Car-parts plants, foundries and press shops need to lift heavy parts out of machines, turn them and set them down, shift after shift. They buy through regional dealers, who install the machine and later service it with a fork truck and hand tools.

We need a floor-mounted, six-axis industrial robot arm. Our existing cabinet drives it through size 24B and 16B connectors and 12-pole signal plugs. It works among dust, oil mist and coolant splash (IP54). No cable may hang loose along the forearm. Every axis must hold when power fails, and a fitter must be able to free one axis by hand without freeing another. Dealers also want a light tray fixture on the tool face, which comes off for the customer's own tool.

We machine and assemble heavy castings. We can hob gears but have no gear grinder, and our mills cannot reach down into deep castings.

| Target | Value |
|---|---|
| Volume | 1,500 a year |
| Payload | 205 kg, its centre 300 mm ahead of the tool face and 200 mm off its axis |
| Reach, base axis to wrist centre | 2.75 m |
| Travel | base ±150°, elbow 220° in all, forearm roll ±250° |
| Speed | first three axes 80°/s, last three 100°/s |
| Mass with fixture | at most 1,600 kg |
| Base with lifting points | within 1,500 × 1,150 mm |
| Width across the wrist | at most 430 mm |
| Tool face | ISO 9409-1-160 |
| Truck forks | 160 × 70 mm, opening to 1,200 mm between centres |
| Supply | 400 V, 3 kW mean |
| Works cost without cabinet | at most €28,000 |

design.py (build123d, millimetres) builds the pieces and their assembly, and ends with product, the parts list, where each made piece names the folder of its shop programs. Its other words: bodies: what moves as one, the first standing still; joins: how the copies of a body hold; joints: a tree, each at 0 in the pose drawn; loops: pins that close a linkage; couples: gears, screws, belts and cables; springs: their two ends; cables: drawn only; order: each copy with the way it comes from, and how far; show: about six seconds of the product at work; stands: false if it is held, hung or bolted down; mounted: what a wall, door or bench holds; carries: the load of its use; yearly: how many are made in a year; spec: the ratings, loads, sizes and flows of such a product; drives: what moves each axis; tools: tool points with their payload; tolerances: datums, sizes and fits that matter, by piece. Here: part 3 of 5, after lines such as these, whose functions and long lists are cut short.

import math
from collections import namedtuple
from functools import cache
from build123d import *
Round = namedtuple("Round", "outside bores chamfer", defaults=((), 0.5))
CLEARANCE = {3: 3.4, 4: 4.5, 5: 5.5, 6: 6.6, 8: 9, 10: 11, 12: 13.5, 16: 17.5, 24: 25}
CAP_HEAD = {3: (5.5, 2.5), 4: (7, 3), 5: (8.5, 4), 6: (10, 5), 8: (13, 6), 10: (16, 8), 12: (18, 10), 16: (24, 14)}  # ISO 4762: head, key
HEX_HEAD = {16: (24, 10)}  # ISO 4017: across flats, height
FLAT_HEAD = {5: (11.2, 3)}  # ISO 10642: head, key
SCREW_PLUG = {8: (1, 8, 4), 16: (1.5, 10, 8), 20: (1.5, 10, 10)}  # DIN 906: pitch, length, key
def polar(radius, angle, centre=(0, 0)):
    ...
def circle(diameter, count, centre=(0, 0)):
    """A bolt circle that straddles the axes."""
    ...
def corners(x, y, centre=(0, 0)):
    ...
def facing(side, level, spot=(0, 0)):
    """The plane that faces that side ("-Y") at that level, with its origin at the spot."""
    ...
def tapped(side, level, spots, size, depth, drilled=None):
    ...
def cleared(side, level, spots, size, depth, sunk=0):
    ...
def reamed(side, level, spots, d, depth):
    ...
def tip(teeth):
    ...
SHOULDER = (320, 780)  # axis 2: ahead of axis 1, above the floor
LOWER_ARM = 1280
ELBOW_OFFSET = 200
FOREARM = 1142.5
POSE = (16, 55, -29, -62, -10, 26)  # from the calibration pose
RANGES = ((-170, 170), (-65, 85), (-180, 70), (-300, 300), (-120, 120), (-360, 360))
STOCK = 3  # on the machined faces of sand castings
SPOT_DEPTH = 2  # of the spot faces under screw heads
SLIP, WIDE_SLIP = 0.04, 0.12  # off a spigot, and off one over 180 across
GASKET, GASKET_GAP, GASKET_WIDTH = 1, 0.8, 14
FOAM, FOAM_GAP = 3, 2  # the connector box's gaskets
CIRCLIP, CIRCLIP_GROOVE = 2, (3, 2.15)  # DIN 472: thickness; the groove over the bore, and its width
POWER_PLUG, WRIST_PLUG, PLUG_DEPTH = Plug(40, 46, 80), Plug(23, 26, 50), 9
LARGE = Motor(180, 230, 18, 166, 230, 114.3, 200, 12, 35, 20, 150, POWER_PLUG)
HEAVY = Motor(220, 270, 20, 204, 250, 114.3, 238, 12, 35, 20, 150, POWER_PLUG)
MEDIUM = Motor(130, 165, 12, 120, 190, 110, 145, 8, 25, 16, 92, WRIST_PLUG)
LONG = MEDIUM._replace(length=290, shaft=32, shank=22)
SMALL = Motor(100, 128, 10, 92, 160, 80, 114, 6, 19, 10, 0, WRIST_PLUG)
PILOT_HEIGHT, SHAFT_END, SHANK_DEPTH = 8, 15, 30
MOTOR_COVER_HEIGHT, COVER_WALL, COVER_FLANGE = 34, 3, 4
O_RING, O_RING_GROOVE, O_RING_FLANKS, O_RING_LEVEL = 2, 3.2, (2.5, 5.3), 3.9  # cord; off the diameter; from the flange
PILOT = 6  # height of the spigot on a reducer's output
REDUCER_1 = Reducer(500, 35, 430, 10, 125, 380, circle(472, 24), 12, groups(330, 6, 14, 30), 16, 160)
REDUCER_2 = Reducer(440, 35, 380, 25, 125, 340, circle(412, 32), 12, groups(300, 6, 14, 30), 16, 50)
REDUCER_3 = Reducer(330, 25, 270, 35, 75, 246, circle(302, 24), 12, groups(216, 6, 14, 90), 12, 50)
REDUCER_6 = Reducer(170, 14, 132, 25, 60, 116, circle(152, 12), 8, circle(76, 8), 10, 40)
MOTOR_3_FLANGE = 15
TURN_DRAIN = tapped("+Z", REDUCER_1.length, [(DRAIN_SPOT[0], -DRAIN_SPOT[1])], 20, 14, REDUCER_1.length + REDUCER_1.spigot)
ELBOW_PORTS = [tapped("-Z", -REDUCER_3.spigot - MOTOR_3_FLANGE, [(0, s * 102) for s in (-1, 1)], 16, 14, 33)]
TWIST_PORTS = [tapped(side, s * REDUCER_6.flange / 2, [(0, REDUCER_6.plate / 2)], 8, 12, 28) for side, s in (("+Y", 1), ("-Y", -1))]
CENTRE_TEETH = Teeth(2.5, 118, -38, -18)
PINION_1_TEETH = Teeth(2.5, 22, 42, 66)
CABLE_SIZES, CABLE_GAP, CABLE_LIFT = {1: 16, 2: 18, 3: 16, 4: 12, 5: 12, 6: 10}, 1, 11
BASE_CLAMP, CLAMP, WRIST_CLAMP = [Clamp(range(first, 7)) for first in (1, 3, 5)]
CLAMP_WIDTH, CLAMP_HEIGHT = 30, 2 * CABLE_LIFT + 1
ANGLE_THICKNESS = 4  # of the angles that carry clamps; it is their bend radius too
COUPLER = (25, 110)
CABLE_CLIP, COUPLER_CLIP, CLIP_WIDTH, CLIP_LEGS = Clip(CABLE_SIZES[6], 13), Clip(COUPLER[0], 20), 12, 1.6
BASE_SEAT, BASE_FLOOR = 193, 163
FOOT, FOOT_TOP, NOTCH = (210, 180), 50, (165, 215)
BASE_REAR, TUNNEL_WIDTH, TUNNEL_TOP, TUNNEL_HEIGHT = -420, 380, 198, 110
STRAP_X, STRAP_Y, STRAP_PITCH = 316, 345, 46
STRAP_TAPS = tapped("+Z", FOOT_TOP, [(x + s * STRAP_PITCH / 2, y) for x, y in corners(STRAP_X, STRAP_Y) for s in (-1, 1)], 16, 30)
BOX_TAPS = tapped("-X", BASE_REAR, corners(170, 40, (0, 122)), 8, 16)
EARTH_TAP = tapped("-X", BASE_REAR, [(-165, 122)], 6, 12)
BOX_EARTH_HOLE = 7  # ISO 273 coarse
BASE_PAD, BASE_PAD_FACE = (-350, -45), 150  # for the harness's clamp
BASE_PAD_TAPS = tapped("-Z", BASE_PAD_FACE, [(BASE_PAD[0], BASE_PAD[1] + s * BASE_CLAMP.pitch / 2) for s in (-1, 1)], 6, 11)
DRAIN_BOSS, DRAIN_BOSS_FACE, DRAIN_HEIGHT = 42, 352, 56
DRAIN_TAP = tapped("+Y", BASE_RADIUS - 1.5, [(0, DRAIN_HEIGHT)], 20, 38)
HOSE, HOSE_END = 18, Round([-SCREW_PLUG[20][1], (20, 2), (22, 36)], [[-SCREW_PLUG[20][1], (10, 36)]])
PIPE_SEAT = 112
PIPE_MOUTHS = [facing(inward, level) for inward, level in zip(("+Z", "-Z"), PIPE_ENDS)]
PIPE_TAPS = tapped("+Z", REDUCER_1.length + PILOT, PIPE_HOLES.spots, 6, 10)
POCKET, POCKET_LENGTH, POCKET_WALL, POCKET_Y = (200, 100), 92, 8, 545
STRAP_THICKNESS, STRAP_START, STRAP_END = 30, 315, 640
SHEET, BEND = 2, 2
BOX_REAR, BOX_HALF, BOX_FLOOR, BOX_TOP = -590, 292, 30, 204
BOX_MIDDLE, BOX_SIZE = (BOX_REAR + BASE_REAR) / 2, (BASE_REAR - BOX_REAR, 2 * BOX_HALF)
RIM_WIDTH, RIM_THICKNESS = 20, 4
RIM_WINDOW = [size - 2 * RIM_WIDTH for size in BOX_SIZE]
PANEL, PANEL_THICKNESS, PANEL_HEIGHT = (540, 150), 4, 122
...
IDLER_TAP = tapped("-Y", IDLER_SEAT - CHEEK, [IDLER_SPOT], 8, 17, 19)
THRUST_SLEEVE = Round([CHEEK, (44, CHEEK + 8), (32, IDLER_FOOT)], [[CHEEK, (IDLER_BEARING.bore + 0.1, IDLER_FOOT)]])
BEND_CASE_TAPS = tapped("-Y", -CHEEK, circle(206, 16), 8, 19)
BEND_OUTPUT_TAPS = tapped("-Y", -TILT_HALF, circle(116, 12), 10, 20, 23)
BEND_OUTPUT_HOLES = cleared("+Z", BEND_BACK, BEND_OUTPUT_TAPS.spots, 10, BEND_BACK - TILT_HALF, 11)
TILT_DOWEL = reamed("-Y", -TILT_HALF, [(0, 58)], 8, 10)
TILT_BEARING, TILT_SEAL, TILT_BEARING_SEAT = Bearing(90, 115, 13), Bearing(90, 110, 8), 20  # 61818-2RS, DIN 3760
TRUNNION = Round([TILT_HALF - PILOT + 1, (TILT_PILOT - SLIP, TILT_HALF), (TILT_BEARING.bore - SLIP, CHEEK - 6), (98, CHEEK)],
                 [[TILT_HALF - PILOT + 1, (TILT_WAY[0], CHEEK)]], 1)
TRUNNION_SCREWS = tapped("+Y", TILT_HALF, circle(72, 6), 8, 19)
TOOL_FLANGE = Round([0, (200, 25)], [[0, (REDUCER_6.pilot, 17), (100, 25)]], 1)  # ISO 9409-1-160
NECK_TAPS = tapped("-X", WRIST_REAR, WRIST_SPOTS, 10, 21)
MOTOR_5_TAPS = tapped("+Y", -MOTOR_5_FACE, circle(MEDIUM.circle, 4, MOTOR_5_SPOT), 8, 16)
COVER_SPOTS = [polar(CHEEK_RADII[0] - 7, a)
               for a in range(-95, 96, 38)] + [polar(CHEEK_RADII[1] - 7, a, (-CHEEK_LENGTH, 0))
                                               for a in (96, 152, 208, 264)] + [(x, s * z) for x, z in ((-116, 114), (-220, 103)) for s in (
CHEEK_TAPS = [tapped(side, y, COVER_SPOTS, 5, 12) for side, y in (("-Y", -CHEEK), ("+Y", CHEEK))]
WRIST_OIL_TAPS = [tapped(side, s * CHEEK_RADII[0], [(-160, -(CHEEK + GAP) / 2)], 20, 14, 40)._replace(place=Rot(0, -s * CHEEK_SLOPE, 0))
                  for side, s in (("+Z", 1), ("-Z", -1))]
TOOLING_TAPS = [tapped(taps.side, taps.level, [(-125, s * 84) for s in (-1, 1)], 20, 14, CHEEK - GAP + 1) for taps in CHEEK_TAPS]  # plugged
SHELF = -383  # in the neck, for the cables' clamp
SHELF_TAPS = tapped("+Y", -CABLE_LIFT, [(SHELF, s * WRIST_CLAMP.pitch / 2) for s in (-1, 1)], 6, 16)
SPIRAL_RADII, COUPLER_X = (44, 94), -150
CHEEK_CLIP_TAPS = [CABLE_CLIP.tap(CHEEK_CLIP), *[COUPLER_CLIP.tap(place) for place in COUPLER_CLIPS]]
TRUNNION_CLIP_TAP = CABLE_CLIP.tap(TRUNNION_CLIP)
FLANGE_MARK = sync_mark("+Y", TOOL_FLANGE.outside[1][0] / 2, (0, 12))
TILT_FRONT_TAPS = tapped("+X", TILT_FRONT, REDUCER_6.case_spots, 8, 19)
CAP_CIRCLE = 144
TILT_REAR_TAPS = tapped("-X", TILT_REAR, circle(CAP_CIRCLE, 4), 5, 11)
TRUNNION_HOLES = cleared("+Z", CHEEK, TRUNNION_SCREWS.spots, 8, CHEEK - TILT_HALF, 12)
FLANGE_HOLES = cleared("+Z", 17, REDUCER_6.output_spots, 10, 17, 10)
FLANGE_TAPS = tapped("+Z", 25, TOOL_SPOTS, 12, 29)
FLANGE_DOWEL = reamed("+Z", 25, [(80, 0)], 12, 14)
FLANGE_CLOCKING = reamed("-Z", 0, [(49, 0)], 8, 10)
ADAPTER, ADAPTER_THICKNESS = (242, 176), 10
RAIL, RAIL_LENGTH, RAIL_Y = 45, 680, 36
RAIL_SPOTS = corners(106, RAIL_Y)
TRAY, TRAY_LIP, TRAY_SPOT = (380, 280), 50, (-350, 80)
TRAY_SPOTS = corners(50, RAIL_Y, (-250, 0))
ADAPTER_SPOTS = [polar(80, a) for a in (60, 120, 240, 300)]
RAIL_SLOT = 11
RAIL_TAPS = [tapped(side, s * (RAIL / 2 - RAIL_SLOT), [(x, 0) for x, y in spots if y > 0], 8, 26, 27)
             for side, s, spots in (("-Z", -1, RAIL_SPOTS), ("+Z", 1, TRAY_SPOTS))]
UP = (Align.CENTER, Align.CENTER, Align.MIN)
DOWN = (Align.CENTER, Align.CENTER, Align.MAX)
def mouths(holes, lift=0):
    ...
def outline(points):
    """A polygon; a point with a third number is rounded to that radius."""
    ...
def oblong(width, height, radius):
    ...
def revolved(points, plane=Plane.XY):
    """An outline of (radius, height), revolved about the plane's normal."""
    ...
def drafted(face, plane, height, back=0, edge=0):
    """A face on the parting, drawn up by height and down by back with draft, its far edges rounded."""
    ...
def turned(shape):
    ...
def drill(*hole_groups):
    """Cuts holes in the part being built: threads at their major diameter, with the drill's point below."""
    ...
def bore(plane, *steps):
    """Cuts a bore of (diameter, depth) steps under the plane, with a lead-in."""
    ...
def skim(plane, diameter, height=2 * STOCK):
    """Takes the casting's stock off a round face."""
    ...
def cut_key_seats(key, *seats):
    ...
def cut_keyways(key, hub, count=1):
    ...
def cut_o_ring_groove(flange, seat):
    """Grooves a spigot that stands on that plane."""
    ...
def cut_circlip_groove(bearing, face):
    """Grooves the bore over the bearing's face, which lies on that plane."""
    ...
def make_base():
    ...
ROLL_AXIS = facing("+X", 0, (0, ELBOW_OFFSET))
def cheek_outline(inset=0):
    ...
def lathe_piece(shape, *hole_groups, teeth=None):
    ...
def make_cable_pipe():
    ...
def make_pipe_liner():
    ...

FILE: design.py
def make_roll_pinion():
    with BuildPart() as pinion:
        add(lathe_piece(PINION_4, teeth=PINION_4_TEETH))
        with BuildSketch(Plane.XY.offset(PINION_4_TEETH.start)):
            Circle(tip(PINION_4_TEETH) / 2)
            Circle(HOB_RELIEF[0] / 2, mode=Mode.SUBTRACT)
        extrude(amount=-HOB_RELIEF[1], mode=Mode.SUBTRACT)
    return pinion.part


def make_countershaft():
    with BuildPart() as shaft:
        add(lathe_piece(COUNTERSHAFT, teeth=COUNTER_TEETH))
        cut_key_seats(STAGE_KEY, STAGE_KEY_SEAT)
    return shaft.part


def make_stage_wheel():
    with BuildPart() as wheel:
        add(lathe_piece(STAGE_WHEEL, teeth=STAGE_TEETH))
        cut_keyways(STAGE_KEY, STAGE_WHEEL.bores[0])
    return wheel.part


def make_roll_wheel():
    with BuildPart() as wheel:
        add(lathe_piece(WHEEL_4, WHEEL_4_TAPS, WHEEL_4_HOLES, teeth=WHEEL_4_TEETH))
        cut_keyways(KEY, [NUT_FACE, (WHEEL_4_BORE, WHEEL_4_HUB)], len(KEY_SEATS))
    return wheel.part


def make_spacer():
    return lathe_piece(SPACER)


def make_setting_ring():
    return lathe_piece(SETTING_RING)


def make_bend_pinion():
    return lathe_piece(PINION_5, teeth=PINION_5_TEETH)


def make_thrust_sleeve():
    return lathe_piece(THRUST_SLEEVE)


def make_idler():
    with BuildPart() as idler:
        add(lathe_piece(IDLER, teeth=IDLER_TEETH))
        cut_circlip_groove(IDLER_BEARING, facing("-Z", IDLER_FOOT))
    return idler.part


def make_idler_pin():
    return lathe_piece(IDLER_PIN, IDLER_PIN_HOLE)


def make_tilt_wheel():
    with BuildPart() as wheel:
        add(lathe_piece(WHEEL_5, WHEEL_5_HOLE, teeth=WHEEL_5_TEETH))
        cut_key_seats(SHAFT_KEY, WHEEL_5_KEY_SEAT)
    return wheel.part


def make_hollow_trunnion():
    return lathe_piece(TRUNNION, TRUNNION_HOLES, TRUNNION_CLIP_TAP)


def make_tool_flange():
    return lathe_piece(TOOL_FLANGE, FLANGE_HOLES, FLANGE_TAPS, FLANGE_DOWEL, FLANGE_CLOCKING, FLANGE_MARK)


def eye_body():
    shape = outline([(-EYE_NECK - STOCK, -24, 6), (-22, -EYE_RADIUS, 40), (EYE_RADIUS, -EYE_RADIUS, EYE_RADIUS - 1),
                     (EYE_RADIUS, EYE_RADIUS, EYE_RADIUS - 1), (-22, EYE_RADIUS, 40), (-EYE_NECK - STOCK, 24, 6)])
    return drafted(shape, Plane.XY, EYE_WIDTH / 2 + 2, EYE_WIDTH / 2 + 2)


def make_rod_eye():
    with BuildPart() as eye:
        add(eye_body())
        skim(facing("+Z", EYE_WIDTH / 2), 160)
        skim(facing("-Z", -EYE_WIDTH / 2), 160)
        skim(facing("-X", -EYE_NECK), 100)
        bore(facing("+Z", EYE_WIDTH / 2), (EYE_BEARING.seat, (EYE_WIDTH + EYE_BEARING.width) / 2), (EYE_SHOULDER, EYE_WIDTH))
        cut_circlip_groove(EYE_BEARING, facing("+Z", EYE_BEARING.width / 2))
        drill(EYE_TAP)
    return eye.part


# Sheet, plate and sections

def strip(line, thickness=SHEET, radius=BEND):
    """The section of a bent sheet, from the corners of its middle line."""
    with BuildSketch() as section:
        with BuildLine():
            FilletPolyline(*line, radius=radius + thickness / 2)
        trace(line_width=thickness)
    return section.sketch.face()


def plate(face, thickness, *hole_groups):
    """A flat piece; each group of holes is (diameter, spots)."""
    with BuildPart() as piece:
        with BuildSketch():
            add(face)
            for diameter, spots in hole_groups:
                with Locations(*spots):
                    Circle(diameter / 2, mode=Mode.SUBTRACT)
        extrude(amount=thickness, dir=(0, 0, 1))
    return piece.part


def board_spots(size, centre=(0, 0)):
    return corners(size[0] / 2 - BOARD_MARGIN, size[1] / 2 - BOARD_MARGIN, centre)


def make_connector_box():
    t, floor, top = SHEET / 2, BOX_FLOOR + SHEET / 2, BOX_TOP - RIM_THICKNESS
    with BuildPart() as box:
        extrude(Plane.XZ * strip([(BOX_REAR + t, top), (BOX_REAR + t, floor), (BASE_REAR - t, floor), (BASE_REAR - t, top)]), BOX_HALF - SHEET, both=True)
        with BuildSketch(Plane.YZ.offset(BOX_REAR)):
            with Locations((0, PANEL_HEIGHT)):
                RectangleRounded(*PANEL_WINDOW, WINDOW_CORNER)
            with Locations(*PANEL_SPOTS):
                Circle(CLINCH_SHANK / 2)
        with BuildSketch(Plane.YZ.offset(BASE_REAR - SHEET)):
            with Locations(ENTRY_SPOT):
                RectangleRounded(*POWER_SOCKET.cutout, WINDOW_CORNER)
            with Locations(*ENTRY_SPOTS):
                Circle(CLINCH_SHANK / 2)
            with Locations(*BOX_TAPS.spots):
                Circle(CLEARANCE[8] / 2)
            with Locations(*EARTH_TAP.spots):
                Circle(BOX_EARTH_HOLE / 2)
        with BuildSketch(Plane.XY.offset(BOX_FLOOR)):
            with Locations(*FLOOR_STANDOFFS):
                Circle(STANDOFF_SHANK / 2)
        extrude(amount=SHEET, mode=Mode.SUBTRACT)
    return box.part


def make_box_end():
    top, corner = BOX_TOP - RIM_THICKNESS, SHEET + BEND
    return plate(outline([(BOX_REAR, top), (BOX_REAR, BOX_FLOOR, corner), (BASE_REAR, BOX_FLOOR, corner), (BASE_REAR, top)]), SHEET)


def rim_outline():
    return Pos(BOX_MIDDLE, 0) * (oblong(*BOX_SIZE, 1) - oblong(*RIM_WINDOW, WINDOW_CORNER))


def make_box_rim():
    with BuildPart() as rim:
        extrude(Pos(0, 0, BOX_TOP) * rim_outline(), RIM_THICKNESS, dir=(0, 0, -1))
        drill(LID_TAPS)
    return rim.part


def make_lid_gasket():
    return plate(rim_outline(), FOAM, (CLEARANCE[5], LID_TAPS.spots))


def make_panel_gasket():
    return plate(Pos(0, PANEL_HEIGHT) * (oblong(*PANEL, WINDOW_CORNER) - oblong(*PANEL_WINDOW, WINDOW_CORNER)), FOAM, (CLEARANCE[6], PANEL_SPOTS))


def lid_outline():
    return outline([(x, y, 12) for x, y in LID_OUTLINE] + [(x, -y, 12) for x, y in LID_OUTLINE[::-1]])


def make_box_lid():
    with BuildPart() as lid:
        extrude(lid_outline(), LID_THICKNESS, dir=(0, 0, 1))
        with Locations(*[(*spot, LID_THICKNESS) for spot in LID_TAPS.spots]):
            CounterSinkHole(CLEARANCE[5] / 2, FLAT_HEAD[5][0] / 2, counter_sink_angle=90)
    return lid.part


def panel_outline():
    with BuildSketch() as shape:
        with Locations((0, PANEL_HEIGHT)):
            RectangleRounded(*PANEL, WINDOW_CORNER)
        for socket in (POWER_SOCKET, UPRIGHT_SOCKET):
            with Locations(socket.spot):
                RectangleRounded(*socket.cutout, 2, socket.angle, mode=Mode.SUBTRACT)
        with Locations(*SIGNAL_SPOTS, *SPARE_SPOTS):
            Circle(SIGNAL_CUTOUT / 2, mode=Mode.SUBTRACT)
        with Locations(BUTTON_CENTRE), Locations(*BUTTON_SPOTS):
            Circle((BUTTON_THREAD + 0.3) / 2, mode=Mode.SUBTRACT)
        with Locations(*board_spots(BRAKE_BOARD, BUTTON_CENTRE)):
            Circle(STANDOFF_SHANK / 2, mode=Mode.SUBTRACT)
        with Locations(*PANEL_SPOTS):
            Circle(CLEARANCE[6] / 2, mode=Mode.SUBTRACT)
    return shape.sketch.face()


def make_connector_panel():
    with BuildPart() as panel:
        extrude(panel_outline(), PANEL_THICKNESS)
        drill(SOCKET_TAPS)
    return panel.part


def make_measuring_board():
    return plate(oblong(*MEASURING_BOARD, BOARD_CORNER), BOARD_THICKNESS, (3.2, board_spots(MEASURING_BOARD)))


def make_brake_board():
    return plate(oblong(*BRAKE_BOARD, BOARD_CORNER), BOARD_THICKNESS, (3.2, board_spots(BRAKE_BOARD)))


def make_fork_pocket():
    with BuildPart() as pocket:
        with BuildSketch(Plane.YZ):
            RectangleRounded(*POCKET, 2 * POCKET_WALL)
            RectangleRounded(POCKET[0] - 2 * POCKET_WALL, POCKET[1] - 2 * POCKET_WALL, POCKET_WALL, mode=Mode.SUBTRACT)
        extrude(amount=POCKET_LENGTH / 2, both=True)
    return pocket.part


def make_pocket_strap():
    shape = Pos(0, (STRAP_START + STRAP_END) / 2) * oblong(POCKET_LENGTH + 8, STRAP_END - STRAP_START, 10)
    return plate(shape, STRAP_THICKNESS, (CLEARANCE[16], [(s * STRAP_PITCH / 2, STRAP_Y) for s in (-1, 1)]))


def make_cable_guide():
    with BuildSketch() as shape:
        SlotArc(Edge.make_circle(GUIDE_RADIUS, Plane((*SHOULDER, 0)), *GUIDE_ANGLES), GUIDE_WIDTH)
        with Locations(polar(GUIDE_RADIUS + 10, GUIDE_FOOT_ANGLE, SHOULDER)):
            RectangleRounded(*GUIDE_FOOT, 8, GUIDE_FOOT_ANGLE)
        with Locations((GUIDE_CLAMP[0], GUIDE_SHELF_TOP - GUIDE_THICKNESS)):
            RectangleRounded(GUIDE_SHELF[0] + 2 * GUIDE_WEB, 2 * GUIDE_WEB, GUIDE_WEB - 1)
            Rectangle(GUIDE_SHELF[0] + 1, 2 * GUIDE_WIDTH, align=(Align.CENTER, Align.MIN), mode=Mode.SUBTRACT)
    return plate(shape.sketch.face(), GUIDE_THICKNESS, (CLEARANCE[8], GUIDE_TAPS.spots))


def guide_shelf_outline():
    return Pos(0, (GUIDE_SHELF[1] - CLAMP_WIDTH) / 2) * oblong(*GUIDE_SHELF, 3)


def make_guide_shelf():
    with BuildPart() as shelf:
        extrude(guide_shelf_outline(), GUIDE_THICKNESS, dir=(0, 0, 1))
        drill(GUIDE_SHELF_TAPS)
    return shelf.part


def make_cable_clamp():
    return bridge(CLAMP)


def make_base_clamp():
    return bridge(BASE_CLAMP)


def make_wrist_clamp():
    return bridge(WRIST_CLAMP)


def clamp_angle(size, screw_spots, nut_spots):
    """The cables run along its wall, on x = 0."""
    t = ANGLE_THICKNESS
    wall = -CABLE_LIFT - t / 2
    with BuildPart() as angle:
        extrude(Plane.XZ * strip([(size.toe, t / 2), (wall, t / 2), (wall, size.height)], t, t), size.width / 2, both=True)
        with BuildSketch():
            with Locations(*screw_spots):
                Circle(CLEARANCE[6] / 2)
        with BuildSketch(facing("+X", -CABLE_LIFT - t)):
            with Locations(*nut_spots):
                Circle(CLINCH_SHANK / 2)
        extrude(amount=t, mode=Mode.SUBTRACT)
    return angle.part


def make_clamp_holder():
    with BuildPart() as holder:
        add(clamp_angle(HOLDER, HOLDER_TAPS.spots, HOLDER_NUT_SPOTS))
        extrude(Plane.YZ * holder_arch(), 2 * HOLDER.toe, both=True, mode=Mode.SUBTRACT)
    return holder.part


def holder_arch():
    return oblong(HOLDER_ARCH[0], 2 * HOLDER_ARCH[1], 12)


def make_hub_bracket():
    return clamp_angle(HUB_BRACKET, HUB_BRACKET_TAPS.spots, HUB_NUT_SPOTS)


def bridge(size):
    side = [(size.length / 2, SHEET / 2), (size.bridge / 2, SHEET / 2), (size.bridge / 2, CLAMP_HEIGHT)]
    with BuildPart() as clamp:
        extrude(Plane.XZ * strip([(-x, z) for x, z in side] + side[::-1]), CLAMP_WIDTH / 2, both=True)
        with GridLocations(size.pitch, 0, 2, 1):
            Hole(CLEARANCE[6] / 2)
    return clamp.part


def round_gasket(screw_circle):
    with BuildSketch() as shape:
        Circle((screw_circle + GASKET_WIDTH) / 2)
    return plate(shape.sketch.face(), GASKET, (screw_circle - GASKET_WIDTH, [(0, 0)]), (CLEARANCE[5], circle(screw_circle, 4)))


def make_large_motor_gasket():
    return round_gasket(LARGE.cover_circle)


def make_medium_motor_gasket():
    return round_gasket(MEDIUM.cover_circle)


def make_cap_gasket():
    return round_gasket(CAP_CIRCLE)


def make_wrist_gasket():
    return plate(cheek_outline() - cheek_outline(GASKET_WIDTH), GASKET, (CLEARANCE[5], COVER_SPOTS))


def make_adapter_plate():
    return plate(oblong(*ADAPTER, 12), ADAPTER_THICKNESS, (CLEARANCE[12], ADAPTER_SPOTS), (CLEARANCE[8], RAIL_SPOTS))


def rail_section():
    with BuildSketch() as section:
        RectangleRounded(RAIL, RAIL, 3)
        with PolarLocations(RAIL / 2, 4):
            Polygon((1, -5), (1, 5), (-4, 5), (-4, 10), (-7, 10), (-RAIL_SLOT, 6), (-RAIL_SLOT, -6),
                    (-7, -10), (-4, -10), (-4, -5), align=None, mode=Mode.SUBTRACT)
    return section.sketch.face()


def make_fixture_rail():
    with BuildPart() as rail:
        extrude(Plane.YZ * rail_section(), RAIL_LENGTH / 2, both=True)
        drill(*RAIL_TAPS)
    return rail.part


def make_tray():
    (x, y), t = TRAY_SPOT, SHEET / 2
    near, far = y - TRAY[1] / 2 + t, y + TRAY[1] / 2 - t
    with BuildPart() as tray:
        extrude(Plane.YZ.offset(x) * strip([(near, TRAY_LIP), (near, t), (far, t), (far, TRAY_LIP)]), TRAY[0] / 2, both=True)
        with Locations(*TRAY_SPOTS):
            Hole(CLEARANCE[8] / 2)
    return tray.part


# Bought: servo motors. The flange lies on z = 0 and the shaft points to +z

def motor_socket(motor):
    """The face of the motor's socket for power, brake and resolver."""
    if motor in (MEDIUM, LONG):
        return facing("-Z", -motor.length, (motor.body / 2 + 8, 0))
    if motor is SMALL:
        return facing("+X", 20 - motor.body / 2, (0, -motor.length - 34))
    return facing("+X", motor.body / 2 + 26, (0, 44 - motor.length))


def motor_rooms(motor):
    """The air gap's diameter, and the heights where the brake's room ends and the winding's begins."""
    return round(0.55 * motor.body), 32 - motor.length, 44 - motor.length


def make_motor_stator(motor):
    air_gap, brake_room, winding = motor_rooms(motor)
    socket, pilot = motor_socket(motor), motor.pilot - SLIP
    with BuildPart() as stator:
        with BuildSketch():
            Rectangle(motor.flange, motor.flange)
            Circle(motor.corner / 2, mode=Mode.INTERSECT)
            with Locations(*circle(motor.circle, 4)):
                Circle(CLEARANCE[motor.screw] / 2, mode=Mode.SUBTRACT)
        extrude(amount=-motor.plate)
        with BuildSketch() as case:
            RegularPolygon(motor.body / 2, 8, major_radius=False, rotation=22.5)
            fillet(case.vertices(), 12)
        extrude(amount=-motor.length)
        add(turned(Round([0, (pilot, O_RING_FLANKS[0]), (motor.pilot - O_RING_GROOVE, O_RING_FLANKS[1]), (pilot, PILOT_HEIGHT)], chamfer=0.3)))
        if motor is SMALL:
            with BuildSketch(socket.shift_origin(socket.origin + (0, 0, 15))):
                RectangleRounded(30, 60, 8)
            extrude(amount=-18)
        else:
            with BuildSketch(socket):
                RectangleRounded(*((30, 30) if motor in (MEDIUM, LONG) else (110, 76)), 8)
            extrude(amount=-48)
        if motor is HEAVY:  # its terminal box
            add(drafted(oblong(120, 96, 8), facing("-Y", 30 - motor.body / 2, (0, 50 - motor.length)), 54, edge=4))
        add(revolved([(0, -motor.length), (0.3 * motor.body, -motor.length), (0.3 * motor.body, brake_room),
                      (motor.shaft / 2 + 0.03, brake_room), (motor.shaft / 2 + 0.03, winding), (air_gap / 2, winding),
                      (air_gap / 2, -motor.plate - 8), (motor.shaft / 2 + 0.03, -motor.plate - 8), (motor.shaft / 2 + 0.03, PILOT_HEIGHT), (0, PILOT_HEIGHT)]),
            mode=Mode.SUBTRACT)
        with Locations(socket):
            Cylinder(motor.plug.thread / 2, PLUG_DEPTH + 2, align=DOWN, mode=Mode.SUBTRACT)
        if motor.cover_circle:
            drill(motor_cover_taps(motor))
    return stator.part


def motor_cover_taps(motor):
    return tapped("-Z", -motor.length, circle(motor.cover_circle, 4) if motor.cover_circle else [], 5, 10)


def make_motor_rotor(motor):
    air_gap, _, winding = motor_rooms(motor)
    with BuildPart() as rotor:
        add(turned(Round([-motor.length - 18, (motor.shaft, winding + 0.1), (air_gap - 1.6, -motor.plate - 8.1), (motor.shaft, SHAFT_END)])))
        bore(facing("+Z", SHAFT_END), (motor.shank, SHANK_DEPTH))
    return rotor.part


def make_motor_brake(motor):
    return lathe_piece(Round([-motor.length, (0.6 * motor.body, 32 - motor.length)], [[-motor.length, (motor.shaft + 0.6, 32 - motor.length)]]))


def make_motor_resolver(motor):
    return lathe_piece(Round([-motor.length - 16, (motor.shaft + 28, -motor.length)], [[-motor.length - 16, (motor.shaft + 0.6, -motor.length)]]))


def make_motor_plug(plug):
    return lathe_piece(Round([-PLUG_DEPTH, (plug.thread, 0), (plug.nut, 0.4 * plug.length), (plug.thread, plug.length)]))


def make_coupler():
    return lathe_piece(Round([-COUPLER[1] / 2, (COUPLER[0], COUPLER[1] / 2)], chamfer=3))


# Bought: cycloidal reducers with their own main bearings and seals. Except on axis 5, the case's mounting face lies on z = 0 and the output faces +z.

def make_reducer_case(reducer, motor=None, motor_plate=0, ports=()):
    spigot, running, race = reducer.body - WIDE_SLIP, reducer.output + 0.1, reducer.output + 8.1
    back = -reducer.spigot
    groove = [] if motor else [(spigot, -O_RING_FLANKS[1]), (reducer.body - O_RING_GROOVE, -O_RING_FLANKS[0])]
    with BuildPart() as case:
        add(turned(Round([back, *groove, (spigot, 0), (reducer.flange, reducer.plate), (reducer.body, reducer.length - 4)],
                         [[back, (running, 10), (race, reducer.length - 20), (running, reducer.length - 4)]], 0.4)))
        if motor:
            face = back - motor_plate
            add(turned(Round([face, (min(motor.corner + 2, reducer.output + 2), back + 1), (reducer.output + 2, back + 18)],
                             [[face, (motor.pilot, face + PILOT_HEIGHT + 1), (motor.shaft + 8, back + 18)]])))
            drill(gearhead_taps(reducer, motor, motor_plate), *ports)
        drill(cleared("+Z", reducer.plate, reducer.case_spots, reducer.case_screw, reducer.plate))
    return case.part


def gearhead_taps(reducer, motor, motor_plate):
    return tapped("-Z", -reducer.spigot - motor_plate, circle(motor.circle, 4), motor.screw, 2 * motor.screw, 2 * motor.screw + 2)


def output_taps(reducer):
    return tapped("+Z", reducer.length, reducer.output_spots, reducer.output_screw, 2 * reducer.output_screw + 2)


def make_reducer_output(reducer, bores, *hole_groups):
    with BuildPart() as output:
        add(turned(Round([bores[0], (reducer.output, 10.05), (reducer.output + 8, reducer.length - 20.05),
                          (reducer.output, reducer.length), (reducer.pilot - SLIP, reducer.length + PILOT)], [bores], 1)))
        drill(output_taps(reducer), *hole_groups)
    return output.part


def make_input_gear(motor, length):
    return lathe_piece(Round([SHAFT_END - SHANK_DEPTH + 2, (motor.tight_shank, SHAFT_END), (motor.shaft, length)]))


def make_centre_gear():
    return lathe_piece(Round([CENTRE_TEETH.start, (tip(CENTRE_TEETH), CENTRE_TEETH.end), (140, 20), (150, 50)], [[CENTRE_TEETH.start, (116, 50)]]),
                       teeth=CENTRE_TEETH)


def make_bend_reducer_case():
    running, start, end = BEND_OUTPUT + 0.1, TILT_HALF + 4, BEND_BACK - 4
    with BuildPart() as case:
        add(turned(Round([start, (BEND_SEAT - WIDE_SLIP, CHEEK), (BEND_FLANGE, CHEEK + BEND_PLATE), (BEND_SEAT, end)],
                         [[start, (running, BEND_RACE[0]), (running + 8, BEND_RACE[1]), (running, end)]], 1)))
        cut_o_ring_groove(facing("-Z", CHEEK), BEND_SEAT)
        drill(cleared("+Z", CHEEK + BEND_PLATE, BEND_CASE_TAPS.spots, 8, BEND_PLATE))
    return case.part


def make_bend_reducer_output():
    with BuildPart() as output:
        add(turned(Round([TILT_HALF - PILOT, (BEND_PILOT - SLIP, TILT_HALF), (BEND_OUTPUT, BEND_RACE[0] + 0.05),
                          (BEND_OUTPUT + 8, BEND_RACE[1] - 0.05), (BEND_OUTPUT, BEND_BACK)], chamfer=1)))
        add(turned(bend_input(0.1)), mode=Mode.SUBTRACT)
        drill(BEND_OUTPUT_HOLES, reamed("-Z", TILT_HALF, TILT_DOWEL.spots, 8, 12))
    return output.part


def bend_input(play=0):
    return Round([BEND_RACE[0] - 4 - play, (BEND_INPUT + play, BEND_RACE[0] + 10 - play), (BEND_INPUT + 8 + play, BEND_RACE[1] + play), (BEND_INPUT + play, INPUT_END)])


def make_bend_input_shaft():
    with BuildPart() as shaft:
        add(turned(bend_input()))
        bore(facing("+Z", INPUT_END), INPUT_BORE)
        cut_keyways(SHAFT_KEY, [INPUT_TAP.level, (INPUT_BORE[0], INPUT_END)])
        drill(INPUT_TAP)
    return shaft.part


# Bought: bearings, seals and small parts

def taper_race(bearing, z):
    """The radius of the outer raceway; the cup's back lies on z = 0 and the cone's back at the full width."""
    return bearing.outside / 2 - bearing.width / 8 - 0.2 * (0.8 * bearing.width - z)


def make_taper_cup(bearing):
    width = 0.8 * bearing.width
    return revolved([(taper_race(bearing, 0), 0), (bearing.outside / 2, 0, 1.5), (bearing.outside / 2, width), (taper_race(bearing, width), width)])


def make_taper_cone(bearing):
    r, w, rib = bearing.bore / 2, bearing.width, (bearing.bore + bearing.outside) / 4
    return revolved([(r, 0), (r + 6, 0), (r + 6, 3), (taper_race(bearing, 2) - 0.04, 2),
                     (taper_race(bearing, 0.78 * w) - 0.04, 0.78 * w), (rib, 0.85 * w), (rib, w), (r, w, 1.5)])


def make_ring(inside, outside, width, edge=0.3):
    return lathe_piece(Round([0, (outside, width)], [[0, (inside, width)]], edge))


def make_bearing_rings(bearing):
    track = bearing.bore + 0.32 * (bearing.outside - bearing.bore)
    return make_ring(bearing.bore, track, bearing.width, 0.8), make_ring(track + 0.08, bearing.outside, bearing.width, 0.8)


def make_shaft_seal(seal):
    r, o, w = seal.bore / 2, seal.outside / 2, seal.width
    return revolved([(o - 0.6, 0), (o, 1), (o, w), (o - 2.5, w), (o - 2.5, 0.28 * w), (r + 0.3 * w, 0.28 * w),
                     (r + 0.34 * w, 0.9 * w), (r + 0.2 * w, 0.92 * w), (r, 0.72 * w), (r + 0.18 * w, 0.28 * w), (r + 0.2 * w, 0)])


def make_wiper():
    r, o, w = WIPER.bore / 2, WIPER.outside / 2, WIPER.width
    return revolved([(r + 2, 0), (o - 0.5, 0), (o, 0.5), (o, w - 3), (r + 2.5, w - 3), (r + 0.8, w), (r, w), (r, w - 1), (r + 2, w - 6)])


def make_guide_ring():
    """A strip off the roll, cut aslant at both ends and laid round the piston."""
    with BuildPart() as band:
        add(make_ring(*GUIDE_RING))
        with Locations(Pos(GUIDE_RING.bore / 2, 0, GUIDE_RING.width / 2) * Rot(SCARF_ANGLE, 0, 0)):
            Box(GUIDE_RING.width, SCARF_GAP, 2 * GUIDE_RING.width, mode=Mode.SUBTRACT)
    return band.part


def make_o_ring(seat):
    with BuildPart() as ring:
        Torus((seat - O_RING_GROOVE + O_RING) / 2, O_RING / 2)
    return ring.part


def make_circlip(bearing):
    """Without its lugs"""
    with BuildPart() as circlip:
        with BuildSketch():
            Circle((bearing.outside + CIRCLIP_GROOVE[0]) / 2)
            Circle(bearing.outside / 2 - 3.5, mode=Mode.SUBTRACT)
            Rectangle(8, bearing.outside, align=(Align.CENTER, Align.MAX), mode=Mode.SUBTRACT)
        extrude(amount=CIRCLIP)
    return circlip.part


def make_clip(size):
    """Band and lining are one piece"""
    with BuildPart() as clip:
        with BuildSketch(Plane.XZ):
            Rectangle(size.reach + 6, CLIP_LEGS, align=(Align.MIN, Align.MIN))
            with Locations((0, size.height)):
                Circle(size.height)
                Circle(size.d / 2, mode=Mode.SUBTRACT)
        extrude(amount=CLIP_WIDTH / 2, both=True)
        with Locations((size.reach, 0)):
            Hole(CLEARANCE[5] / 2)
    return clip.part


def make_lock_nut():
    with BuildPart() as nut:
        add(make_ring(NUT_THREAD, 150, NUT_WIDTH, 1.5))
        with PolarLocations(75, 4):
            Box(10, 12, NUT_WIDTH, align=UP, mode=Mode.SUBTRACT)
    return nut.part


def make_piston_nut():
    size, across_flats, height = PISTON_NUT
    with BuildPart() as nut:
        with BuildSketch():
            RegularPolygon(across_flats / 2, 6, major_radius=False)
        extrude(amount=0.7 * height)
        Cylinder(across_flats / 2 - 1, height, align=UP)
        Hole(size / 2)
    return nut.part


def make_key(size):
    with BuildPart() as key:
        with BuildSketch():
            SlotOverall(size.length, size.width, rotation=90)
        extrude(amount=size.height)
    return key.part


def make_dowel(d, length):
    return lathe_piece(Round([0, (d, length)]))


def make_diamond_pin():
    """Its head bears on two lands, at +y and -y: it clocks a piece about a spigot or dowel that lies along x."""
    (waist, _), (d, height) = DIAMOND_PIN.outside[-2:]
    with BuildPart() as pin:
        add(turned(DIAMOND_PIN))
        with BuildSketch():
            Polygon((DIAMOND_LAND / 2, d / 2), (waist / 2, 0), (DIAMOND_LAND / 2, -d / 2), (d, -d / 2), (d, d / 2), align=None)
            mirror(about=Plane.YZ)
        extrude(amount=height, mode=Mode.SUBTRACT)
    return pin.part

def make_damper():
    with BuildPart() as damper:
        add(plate(oblong(DAMPER[1], DAMPER[0], 4), DAMPER_PLATE, (CLEARANCE[6], DAMPER_TAPS.spots)))
        add(drafted(oblong(42, DAMPER[0] - 4, 6), Plane.XY, DAMPER[2], edge=4))
    return damper.part


def make_power_socket(size):
    length, width = size.cutout
    with BuildPart() as socket:
        add(plate(oblong(length + 30, width + 10, 4), 4, (CLEARANCE[4], corners(*size.screws))))
        with BuildSketch():
            RectangleRounded(length + 6, width + 6, 5)
        extrude(amount=30)
        Box(length - 1, width - 1, SOCKET_DEPTH, align=DOWN)
        with Locations((0, 0, 12)):
            Box(length - 6, width - 4, 20, align=UP, mode=Mode.SUBTRACT)
        with Locations((0, 24, 20), (0, -24, 20)):
            Box(length - 42, 8, 14)
    return socket.part


def port_flange():
    return plate(oblong(36, 36, 4), 4, (CLEARANCE[4], corners(*SIGNAL_SCREWS)))


def make_signal_socket():
    with BuildPart() as socket:
        add(port_flange())
        add(turned(Round([-SOCKET_DEPTH, (SIGNAL_CUTOUT - 1, 1), (28, 26)])))
        bore(facing("+Z", 26), (22, 16))
    return socket.part


def make_port_cap():
    with BuildPart() as cap:
        add(port_flange())
        add(turned(Round([-PANEL_THICKNESS, (SIGNAL_CUTOUT - 1, 1), (30, 28)], [[-PANEL_THICKNESS, (19, 24)]], 1)))
    return cap.part


def cable_holes(clamp, height=0):
    return [(CABLE_SIZES[axis], [(clamp.offset(axis), height)]) for axis in clamp.axes]


def make_cable_entry():
    """Its two halves, slit grommets and gasket are one piece"""
    return plate(oblong(*ENTRY[:2], 6), ENTRY[2], (CLEARANCE[6], corners(*POWER_SOCKET.screws)), *cable_holes(BASE_CLAMP))


def make_battery():
    with BuildPart() as battery:
        add(plate(oblong(*BATTERY, 3), BOARD_THICKNESS, (3.2, board_spots(BATTERY))))
        add(drafted(oblong(BATTERY[0] - 22, BATTERY[1] - 4, 8), Plane.XY, 36, edge=6))
    return battery.part


def make_brake_button():
    """Body and button are one piece, without pins"""
    return lathe_piece(Round([-STANDOFF, (BUTTON_THREAD - 2, -15), (BUTTON_THREAD, 0), (BUTTON_THREAD + 2, 2), (12, 3)]))


def make_button_nut():
    with BuildPart() as nut:
        with BuildSketch():
            RegularPolygon(9.5, 6, major_radius=False)
            Circle(BUTTON_THREAD / 2, mode=Mode.SUBTRACT)
        extrude(amount=3)
    return nut.part


def make_earth_terminal():
    with BuildPart() as terminal:
        with BuildSketch():
            Circle(EARTH_B / 2)
            with Locations((EARTH_F / 2 - 0.1, 0)):
                Rectangle(EARTH_F - 0.2, 0.85 * EARTH_BARREL)  # the neck, which runs into the barrel
            Circle(EARTH_HOLE / 2, mode=Mode.SUBTRACT)
        extrude(amount=EARTH_T)
        with BuildSketch(Plane.YZ.offset(EARTH_F - 0.8)):
            with Locations((0, EARTH_BARREL / 2)):
                Circle(EARTH_BARREL / 2)
                Circle(EARTH_BARREL / 2 - EARTH_T, mode=Mode.SUBTRACT)
        extrude(amount=EARTH_BARRELL)
    return terminal.part


def make_earth_sleeve():
    with BuildPart() as sleeve:
        with BuildSketch(Plane.YZ.offset(EARTH_F)):
            with Locations((0, EARTH_BARREL / 2)):
                Circle(EARTH_SLEEVE / 2)
                Circle(EARTH_BARREL / 2 + 0.03, mode=Mode.SUBTRACT)
        extrude(amount=EARTH_H)
        fillet(sleeve.edges().filter_by(GeomType.CIRCLE).group_by(Axis.X)[-1].sort_by(SortBy.RADIUS)[-1], 0.2)
    return sleeve.part


def make_clamp_foam(clamp):
    """As it lies wrapped round the cables and pressed."""
    with BuildPart() as foam:
        with BuildSketch(Plane.XZ):
            Rectangle(clamp.row + 4, 2 * CABLE_LIFT, align=(Align.CENTER, Align.MIN))
            for d, spots in cable_holes(clamp, CABLE_LIFT):
                with Locations(*spots):
                    Circle(d / 2, mode=Mode.SUBTRACT)
        extrude(amount=CLAMP_WIDTH / 2, both=True)
    return foam.part


def make_oil_plug(size=20):
    _, length, key = SCREW_PLUG[size]
    with BuildPart() as plug:
        add(turned(Round([-length, (size, 0)])))
        with BuildSketch():
            RegularPolygon(key / 2, 6, major_radius=False)
        extrude(amount=-length / 2, mode=Mode.SUBTRACT)
    return plug.part


def make_hose_end():
    with BuildPart() as fitting:
        add(turned(HOSE_END))
        with BuildSketch(Plane.XY.offset(4)):
            RegularPolygon(12, 6, major_radius=False)
            Circle(10, mode=Mode.SUBTRACT)
        extrude(amount=8)
    return fitting.part


def make_hub_cap():
    return lathe_piece(HUB_CAP)


def make_clinch_nut():
    return revolved([(3, -0.9), (CLINCH_SHANK / 2, -0.9), (CLINCH_SHANK / 2, 0), (5.5, 0), (5.5, 4), (3, 4)])


def make_standoff():
    return revolved([(1.5, 0), (STANDOFF_SHANK / 2, 0), (STANDOFF_SHANK / 2, STANDOFF), (1.5, STANDOFF)])


@cache
def make_screw(standard, size, length):
    with BuildPart() as screw:
        Cylinder(size / 2, length, align=DOWN)
        if standard == "ISO4017":
            with BuildSketch():
                RegularPolygon(HEX_HEAD[size][0] / 2, 6, major_radius=False)
            extrude(amount=HEX_HEAD[size][1])
        elif standard == "shear":  # as it stays once its hexagon has broken off
            Cone(CAP_HEAD[size][0] / 2, size / 2, 0.6 * size, align=UP)
        elif standard == "ISO10642":
            head, key = FLAT_HEAD[size]
            Cone(size / 2, head / 2, (head - size) / 2, align=DOWN)
            with BuildSketch():
                RegularPolygon(key / 2, 6, major_radius=False)
            extrude(amount=-0.4 * size, mode=Mode.SUBTRACT)
        else:
            head, key = CAP_HEAD[size]
            Cylinder(head / 2, size, align=UP)
            with BuildSketch(Plane.XY.offset(size)):
                RegularPolygon(key / 2, 6, major_radius=False)
            extrude(amount=-0.55 * size, mode=Mode.SUBTRACT)
    return screw.part


# Where everything stands

def spin(angle):
    return Rot(0, 0, angle)


def lift(height):
    return Pos(0, 0, height)


def meshing(angle, driver, follower, direction):
    """How far a gear is turned that lies in that direction from a gear turned by angle."""
    return direction + 180 + 180 / follower.count - (angle - direction) * driver.count / follower.count


def point(place, *local):
    return [round(v, 3) for v in (place * Pos(*local)).position]


def way(place, *local):
    return [round(v, 7) for v in (place * Pos(*local)).position - place.position]


FLIP = Rot(180, 0, 0)
FLOOR = Location()
ON_FRAME = spin(POSE[0])
ON_ARM = ON_FRAME * Pos(SHOULDER[0], 0, SHOULDER[1]) * Rot(0, POSE[1], 0)
ON_HOUSING = ON_ARM * lift(LOWER_ARM) * Rot(0, POSE[2], 0)
ON_CASE = ON_HOUSING * ROLL_AXIS.location
ON_TUBE = ON_CASE * spin(POSE[3])
ON_WRIST = ON_HOUSING * Pos(FOREARM, 0, ELBOW_OFFSET) * Rot(POSE[3], 0, 0)
ON_TILT = ON_WRIST * Rot(0, POSE[4], 0)
RIGHT_CHEEK = ON_WRIST * facing("-Y", 0).location
LEFT_CHEEK = ON_WRIST * facing("+Y", 0).location
TILT_RIGHT = ON_TILT * facing("-Y", 0).location
TILT_LEFT = ON_TILT * facing("+Y", 0).location

CASE_1 = ON_FRAME * facing("-Z", FRAME_FACE).location
OUTPUT_1 = facing("-Z", FRAME_FACE).location
CASE_2 = ON_FRAME * facing("-Y", SEAT_2, SHOULDER).location
OUTPUT_2 = ON_ARM * facing("-Y", SEAT_2).location
CASE_3 = ON_HOUSING * facing("-Y", SEAT_3).location
OUTPUT_3 = ON_ARM * facing("-Y", SEAT_3, (0, LOWER_ARM)).location
CASE_6 = ON_TILT * facing("+X", TILT_FRONT).location
OUTPUT_6 = CASE_6 * spin(POSE[5])
ON_FLANGE = OUTPUT_6 * lift(REDUCER_6.length)
ON_TOOL = ON_FLANGE * lift(25)
ON_RAILS = [ON_TOOL * Pos(0, s * RAIL_Y, ADAPTER_THICKNESS + RAIL / 2) for s in (-1, 1)]
ON_TRAY = ON_TOOL * lift(ADAPTER_THICKNESS + RAIL)
ON_PIPE = lift(BASE_SEAT - PILOT)

MOTOR_1 = ON_FRAME * facing("-Z", DECK, MOTOR_1_SPOT).location * spin(90 - MOTOR_1_ANGLE)
MOTOR_2 = ON_FRAME * facing("-Y", MOTOR_2_FACE, SHOULDER).location * spin(180)
MOTOR_3 = CASE_3 * lift(-REDUCER_3.spigot - MOTOR_3_FLANGE)
MOTOR_4 = ON_CASE * Pos(MOTOR_4_Y, 0, MOTOR_4_FACE) * FLIP * spin(-90)
MOTOR_5 = RIGHT_CHEEK * Pos(*MOTOR_5_SPOT, MOTOR_5_FACE)
MOTOR_6 = CASE_6 * lift(-REDUCER_6.spigot)
MOTORS = [(MOTOR_1, LARGE), (MOTOR_2, HEAVY), (MOTOR_3, LARGE), (MOTOR_4, LONG), (MOTOR_5, MEDIUM), (MOTOR_6, SMALL)]

COUNTER_TURN = meshing(POSE[3], WHEEL_4_TEETH, COUNTER_TEETH, 0)
IDLER_TURN = meshing(0, WHEEL_5_TEETH, IDLER_TEETH, 180)
ON_PINION_1 = MOTOR_1 * spin(MOTOR_1_ANGLE - 90 + meshing(0, CENTRE_TEETH, PINION_1_TEETH, -MOTOR_1_ANGLE))
ON_COUNTER = ON_CASE * Pos(COUNTER_Y, 0) * spin(COUNTER_TURN)
ON_PINION_4 = ON_CASE * Pos(MOTOR_4_Y, 0, MOTOR_4_FACE) * spin(meshing(COUNTER_TURN, STAGE_TEETH, PINION_4_TEETH, 0)) * FLIP
ON_IDLER = RIGHT_CHEEK * Pos(*IDLER_SPOT) * spin(IDLER_TURN)
ON_PINION_5 = MOTOR_5 * spin(meshing(IDLER_TURN, IDLER_TEETH, PINION_5_TEETH, 180))
ON_COUPLER = ON_WRIST * Pos(COUPLER_X, CHEEK + COUPLER_CLIP.height)


def eye_from_pivot(lean):
    """From the balancer's pivot to its eye, with the lower arm leaning so far."""
    return (Pos(SHOULDER[0] - PIVOT[0], 0, SHOULDER[1] - PIVOT[1]) * Rot(0, lean, 0) * Pos(EAR[0], 0, EAR[1])).position


def balancer_place(lean):
    eye = eye_from_pivot(lean)
    return Pos(PIVOT[0], BALANCER_Y, PIVOT[1]) * Rot(0, math.degrees(math.atan2(eye.X, eye.Z)), 0)


def arm_place(lean):
    return Pos(SHOULDER[0], 0, SHOULDER[1]) * Rot(0, lean, 0)


EYE = eye_from_pivot(POSE[1])
ON_BALANCER = ON_FRAME * balancer_place(POSE[1])
ON_END_COVER = ON_BALANCER * lift(BARREL_REAR)
ON_EYE = ON_BALANCER * Plane((0, 0, EYE.length), x_dir=(0, 0, 1), z_dir=(0, 1, 0)).location
PISTON_LEVEL = EYE.length - EYE_NECK - ROD_LENGTH
STROKES = [eye_from_pivot(lean).length - EYE.length for lean in range(RANGES[1][0], RANGES[1][1] + 1)]

ON_PANEL = Plane.YZ.offset(BOX_REAR - FOAM_GAP - PANEL_THICKNESS).location
ON_BUTTONS = [ON_PANEL * Pos(*BUTTON_CENTRE) * Pos(*spot) for spot in BUTTON_SPOTS]
ON_MEASURING_BOARD = Pos(*MEASURING_SPOT, BOX_FLOOR + STANDOFF)
ON_BRAKE_BOARD = ON_PANEL * Pos(*BUTTON_CENTRE, STANDOFF + BOARD_THICKNESS) * FLIP
BUTTON_PADS = [point(ON_BRAKE_BOARD.inverse() * place, 0, 0, 0)[:2] for place in ON_BUTTONS]  # on the board, which faces the panel
ON_GUIDE_SHELF = ON_FRAME * Pos(*GUIDE_CLAMP, GUIDE_SHELF_TOP - GUIDE_THICKNESS)
ON_HOLDER, ON_HUB_BRACKET = ON_FRAME * lift(DECK), ON_ARM * HUB_BRACKET_TAPS.place
ON_GUARD = ON_ARM * Pos(0, WINDOW_Y, WINDOW_WALL[0])
ON_CLAMPS = [ON_HOUSING * facing("+Z", CLAMP_PAD_TOP, CLAMP_PAD).location, ON_ARM * facing("-Y", ELBOW_FLOOR, ARM_CLAMP).location,
             ON_GUIDE_SHELF * lift(GUIDE_THICKNESS), ON_ARM * facing("-X", HUB_CLAMP[0] + CABLE_LIFT, (WINDOW_Y, HUB_CLAMP[1])).location]
ON_BASE_CLAMPS = [facing("-Z", BASE_PAD_FACE, BASE_PAD).location * spin(-90), ON_FRAME * facing("+X", -CABLE_LIFT, (0, DECK + HOLDER_CLAMP)).location]
ON_WRIST_CLAMPS = [ON_HOUSING * facing("-Z", CASE_PAD_FACE, CASE_PAD).location * spin(-90), ON_WRIST * facing("+Y", -CABLE_LIFT, (SHELF, 0)).location * spin(-90)]
HOLDER_NUTS, HUB_NUTS = [tapped("+X", -CABLE_LIFT, spots, 6, 5) for spots in (HOLDER_NUT_SPOTS, HUB_NUT_SPOTS)]
ON_HOSE_ENDS = [OUTPUT_1 * mouths(TURN_DRAIN)[0], facing("-Y", DRAIN_BOSS_FACE, (0, DRAIN_HEIGHT)).location]
ELBOW_PLUGS, TWIST_PLUGS = [[place * mouth for port in ports for mouth in mouths(port, -0.5)] for place, ports in ((CASE_3, ELBOW_PORTS), (CASE_6, TWIST_PORTS))]
ON_EARTH = mouths(EARTH_TAP, SHEET)[0] * spin(180)
ON_LUG = ON_EARTH * lift(EARTH_WASHER[2])
FLOOR_STANDOFFS = board_spots(MEASURING_BOARD, MEASURING_SPOT) + board_spots(BATTERY, BATTERY_SPOT)
POCKET_PLACES = [Pos(x, 0) * spin(0 if y > 0 else 180) for x, y in corners(STRAP_X, 1)]
ON_DAMPERS = [ON_FRAME * taps.place for taps in FRAME_DAMPER_TAPS] + [ON_ARM * taps.place for taps in ARM_DAMPER_TAPS]
ON_SPRINGS = {name: ON_BALANCER * lift(PISTON_LEVEL + spring.foot) for name, spring in SPRINGS.items()}
OIL_PLUGS = [(body, place * mouth) for body, place, taps in (("frame", ON_FRAME, TURN_OIL_TAPS), ("frame", ON_FRAME, SHOULDER_OIL_TAPS),
                                                             ("arm housing", ON_HOUSING, CASE_OIL_TAPS), ("arm housing", ON_CASE, COVER_OIL_TAPS),
                                                             *[("forearm", ON_WRIST, taps) for taps in WRIST_OIL_TAPS + TOOLING_TAPS], ("base", FLOOR, DRAIN_TAP))
             for mouth in mouths(taps, -0.5)]

Screws = namedtuple("Screws", "body standard size length places")


def screwed(body, place, taps, grip, length, standard="ISO4762"):
    """Screws in those tapped holes, their heads grip above the mouths."""
    taps = taps if isinstance(taps, list) else [taps]
    return Screws(body, standard, taps[0].thread, length, [place * mouth for group in taps for mouth in mouths(group, grip)])


# Socket screws are class 12.9. All threads but the earth screw's get locking compound, the piston rod's in its eye too.
SCREWS = {
    "Strap bolt": screwed("base", FLOOR, STRAP_TAPS, STRAP_THICKNESS, 55, "ISO4017"),
    "Base screw": screwed("base", OUTPUT_1, output_taps(REDUCER_1), BASE_SEAT - BASE_FLOOR, 60),
    "Pipe screw": screwed("base", OUTPUT_1, PIPE_TAPS, 8, 16),
    "Box screw": screwed("base", FLOOR, BOX_TAPS, SHEET, 16),
    "Earth screw": screwed("base", FLOOR, EARTH_TAP, SHEET + EARTH_WASHER[2] + EARTH_T, 12),
    "Base clamp screw": screwed("base", FLOOR, BASE_PAD_TAPS, SHEET, 10),
    "Entry screw": screwed("base", FLOOR, tapped("-X", BASE_REAR - SHEET, ENTRY_SPOTS, 6, 5), ENTRY[2], 25),
    "Panel screw": screwed("base", FLOOR, tapped("-X", BOX_REAR, PANEL_SPOTS, 6, 5), PANEL_THICKNESS + FOAM_GAP, 16),
    "Lid screw": screwed("base", FLOOR, LID_TAPS, LID_THICKNESS + FOAM_GAP, 12, "ISO10642"),
    "Socket screw": screwed("base", ON_PANEL, SOCKET_TAPS, 4, 8),
    "Board screw": screwed("base", FLOOR, tapped("+Z", BOX_FLOOR + STANDOFF, FLOOR_STANDOFFS, 3, 5), BOARD_THICKNESS, 6),
    "Brake board screw": screwed("base", ON_PANEL, tapped("+Z", STANDOFF, board_spots(BRAKE_BOARD, BUTTON_CENTRE), 3, 5), BOARD_THICKNESS, 6),
    "Turn case screw": screwed("frame", ON_FRAME, FRAME_FACE_TAPS, REDUCER_1.plate, 50),
    "Turn motor screw": screwed("frame", ON_FRAME, MOTOR_1_TAPS, LARGE.plate, 30),
    "Turn cover screw": screwed("frame", MOTOR_1, motor_cover_taps(LARGE), COVER_FLANGE + GASKET_GAP, 12),
    "Shoulder case screw": screwed("frame", ON_FRAME, SEAT_2_TAPS, REDUCER_2.plate, 60),
    "Shoulder motor screw": screwed("frame", ON_FRAME, MOTOR_2_TAPS, HEAVY.plate, 40),
    "Shoulder cover screw": screwed("frame", MOTOR_2, motor_cover_taps(HEAVY), COVER_FLANGE + GASKET_GAP, 12),
    "Bracket screw": screwed("frame", ON_FRAME, BRACKET_TAPS, BRACKET_THICKNESS - SPOT_DEPTH, 55),
    "Holder screw": screwed("frame", ON_FRAME, HOLDER_TAPS, ANGLE_THICKNESS, 12),
    "Frame clamp screw": screwed("frame", ON_HOLDER, HOLDER_NUTS, SHEET, 12),
    "Guide clamp screw": screwed("frame", ON_GUIDE_SHELF, GUIDE_SHELF_TAPS, SHEET, 10),
    "Guide screw": screwed("frame", ON_FRAME, GUIDE_TAPS, GUIDE_THICKNESS, 20),
    "Frame damper screw": screwed("frame", ON_FRAME, FRAME_DAMPER_TAPS, DAMPER_PLATE, 12),
    "Shoulder hub screw": screwed("lower arm", OUTPUT_2, output_taps(REDUCER_2), HUB_FACE - SHOULDER_FLOOR, 65),
    "Elbow hub screw": screwed("lower arm", OUTPUT_3, output_taps(REDUCER_3), HUB_FACE - ELBOW_FLOOR, 50),
    "Hub bracket screw": screwed("lower arm", ON_ARM, HUB_BRACKET_TAPS, ANGLE_THICKNESS, 12),
    "Hub clamp screw": screwed("lower arm", ON_HUB_BRACKET, HUB_NUTS, SHEET, 12),
    "Arm damper screw": screwed("lower arm", ON_ARM, ARM_DAMPER_TAPS, DAMPER_PLATE, 12),
    "Arm clamp screw": screwed("lower arm", ON_ARM, ARM_CLAMP_TAPS, SHEET, 10),
    "Guard screw": screwed("lower arm", ON_ARM, GUARD_TAPS, GUARD_WALL, 10),
    "Eye screw": screwed("lower arm", ON_EYE * FLIP, tapped("+Z", EYE_PIN_HOLE.level, [(0, 0)], 10, 0), -EYE_PIN_HOLE.sink[1], 90),
    "End cover screw": screwed("balancer", ON_BALANCER, BARREL_TAPS, END_COVER_THICKNESS - SPOT_DEPTH, 35, "shear"),
    "Pivot screw": screwed("balancer", ON_BALANCER, TRUNNION_TAPS, TRUNNION_SEAT + PIVOT_BUSH.width - TRUNNION_PIN_HOLE.sink[1], 40),
    "Elbow case screw": screwed("arm housing", ON_HOUSING, SEAT_3_TAPS, REDUCER_3.plate, 45),
    "Elbow motor screw": screwed("arm housing", CASE_3, gearhead_taps(REDUCER_3, LARGE, MOTOR_3_FLANGE), LARGE.plate, 35),
    "Elbow cover screw": screwed("arm housing", MOTOR_3, motor_cover_taps(LARGE), COVER_FLANGE + GASKET_GAP, 12),
    "Roll motor screw": screwed("arm housing", ON_HOUSING, MOTOR_4_TAPS, MEDIUM.plate, 25),
    "Roll cover screw": screwed("arm housing", MOTOR_4, motor_cover_taps(LONG), COVER_FLANGE + GASKET_GAP, 12),
    "Gear cover screw": screwed("arm housing", ON_HOUSING, CASE_TAPS, COVER_GRIP, 45),
    "Clamp screw": screwed("arm housing", ON_HOUSING, HOUSING_PAD_TAPS, SHEET, 10),
    "Case clamp screw": screwed("arm housing", ON_HOUSING, CASE_PAD_TAPS, SHEET, 10),
    "Wrist screw": screwed("forearm", ON_WRIST, NECK_TAPS, TUBE_FLANGE, 45),
    "Bend motor screw": screwed("forearm", ON_WRIST, MOTOR_5_TAPS, MEDIUM.plate, 25),
    "Bend cover screw": screwed("forearm", MOTOR_5, motor_cover_taps(MEDIUM), COVER_FLANGE + GASKET_GAP, 12),
    "Bend case screw": screwed("forearm", ON_WRIST, BEND_CASE_TAPS, BEND_PLATE, 30),
    "Idler screw": screwed("forearm", ON_WRIST, IDLER_TAP, IDLER_PIN_HOLE.level - IDLER_PIN_HOLE.sink[1] + IDLER_TAP.level, 60),
    "Neck clamp screw": screwed("forearm", ON_WRIST, SHELF_TAPS, SHEET, 16),
    "Cheek clip screw": screwed("forearm", ON_WRIST, CHEEK_CLIP_TAPS, CLIP_LEGS, 12),
    "Wrist cover screw": screwed("forearm", ON_WRIST, CHEEK_TAPS, COVER_FLANGE + GASKET_GAP, 14),
    "Tilt wheel screw": screwed("tilt wheel", RIGHT_CHEEK, INPUT_TAP, WHEEL_5_HOLE.level - WHEEL_5_HOLE.sink[1] - INPUT_TAP.level, 60),
    "Bend output screw": screwed("tilt", ON_TILT, BEND_OUTPUT_TAPS, BEND_BACK - TILT_HALF - BEND_OUTPUT_HOLES.sink[1], 80),
    "Trunnion screw": screwed("tilt", ON_TILT, TRUNNION_SCREWS, CHEEK - TILT_HALF - TRUNNION_HOLES.sink[1], 55),
    "Trunnion clip screw": screwed("tilt", TILT_LEFT, TRUNNION_CLIP_TAP, CLIP_LEGS, 12),
    "Twist case screw": screwed("tilt", ON_TILT, TILT_FRONT_TAPS, REDUCER_6.plate, 30),
    "Twist motor screw": screwed("tilt", CASE_6, gearhead_taps(REDUCER_6, SMALL, 0), SMALL.plate, 20),
    "Cap screw": screwed("tilt", ON_TILT, TILT_REAR_TAPS, COVER_FLANGE + GASKET_GAP, 12),
    "Flange screw": screwed("flange", OUTPUT_6, output_taps(REDUCER_6), FLANGE_HOLES.level - FLANGE_HOLES.sink[1], 25),
    "Adapter screw": screwed("flange", ON_TOOL, tapped("+Z", 0, ADAPTER_SPOTS, 12, 25), ADAPTER_THICKNESS, 30),
    "Rail screw": screwed("flange", ON_TOOL, tapped("-Z", 0, RAIL_SPOTS, 8, 20), 0, 40),
    "Tray screw": screwed("flange", ON_TRAY, tapped("+Z", 0, TRAY_SPOTS, 8, 20), SHEET, 30),
}


def at(piece, *places):
    return [place * piece for place in places]


def screws(name):
    group = SCREWS[name]
    return at(make_screw(group.standard, group.size, group.length), *group.places)


if __name__ == "__main__":
    small_inner, small_outer = make_bearing_rings(COUNTER_BEARING)
    eye_inner, eye_outer = make_bearing_rings(EYE_BEARING)
    idler_inner, idler_outer = make_bearing_rings(IDLER_BEARING)
    tilt_inner, tilt_outer = make_bearing_rings(TILT_BEARING)
    small_journals, small_seats = [[ON_COUNTER * lift(level) for level in (CASE_FLOOR, rear - COUNTER_BEARING.width)]
                                   for rear in (COUNTER_SHOULDER, COVER_BOSS_FACE)]
    rear_bearing = ON_CASE * lift(CASE_FLOOR + REAR_BEARING.width) * FLIP
    trunnions = [ON_BALANCER * facing(side, s * TRUNNION_FACE).location for side, s in (("+Y", 1), ("-Y", -1))]

    round_seat, diamond_seat = [Plane(ON_HOUSING * mouth) for mouth in mouths(CASE_DOWEL_HOLES)]
    clocking_seats = [ON_TUBE * mouths(TUBE_DOWEL)[0], ON_FLANGE * mouths(FLANGE_CLOCKING)[0],
                      Plane(diamond_seat.origin, diamond_seat.origin - round_seat.origin, diamond_seat.z_dir).location]
    large_ends = [place * lift(-motor.length) * FLIP for place, motor in MOTORS[:3]]
    medium_ends = [place * lift(-motor.length) * FLIP for place, motor in MOTORS[3:5]]

    assembly = Compound(children=[
        FLOOR * make_base(),  # Base-1
        ON_PIPE * make_cable_pipe(),  # Cable pipe-1
        ON_PIPE * lift(O_RING_LEVEL) * make_o_ring(PIPE_SEAT),  # Pipe O-ring-1
        *at(make_pipe_liner(), *[ON_PIPE * mouth.location for mouth in PIPE_MOUTHS]),  # Pipe liner
        *at(make_hose_end(), *ON_HOSE_ENDS),  # Hose end
        *at(make_pocket_strap(), *[place * lift(FOOT_TOP) for place in POCKET_PLACES]),  # Pocket strap
        *at(make_fork_pocket(), *[place * Pos(0, POCKET_Y, FOOT_TOP + STRAP_THICKNESS + POCKET[1] / 2) for place in POCKET_PLACES]),  # Fork pocket
        FLOOR * make_connector_box(),  # Connector box-1
        *at(make_box_end(), *[facing("-Y", y).location for y in (BOX_HALF, SHEET - BOX_HALF)]),  # Box end
        FLOOR * make_box_rim(),  # Box rim-1
        facing("-X", BASE_REAR - SHEET, ENTRY_SPOT).location * make_cable_entry(),  # Cable entry-1
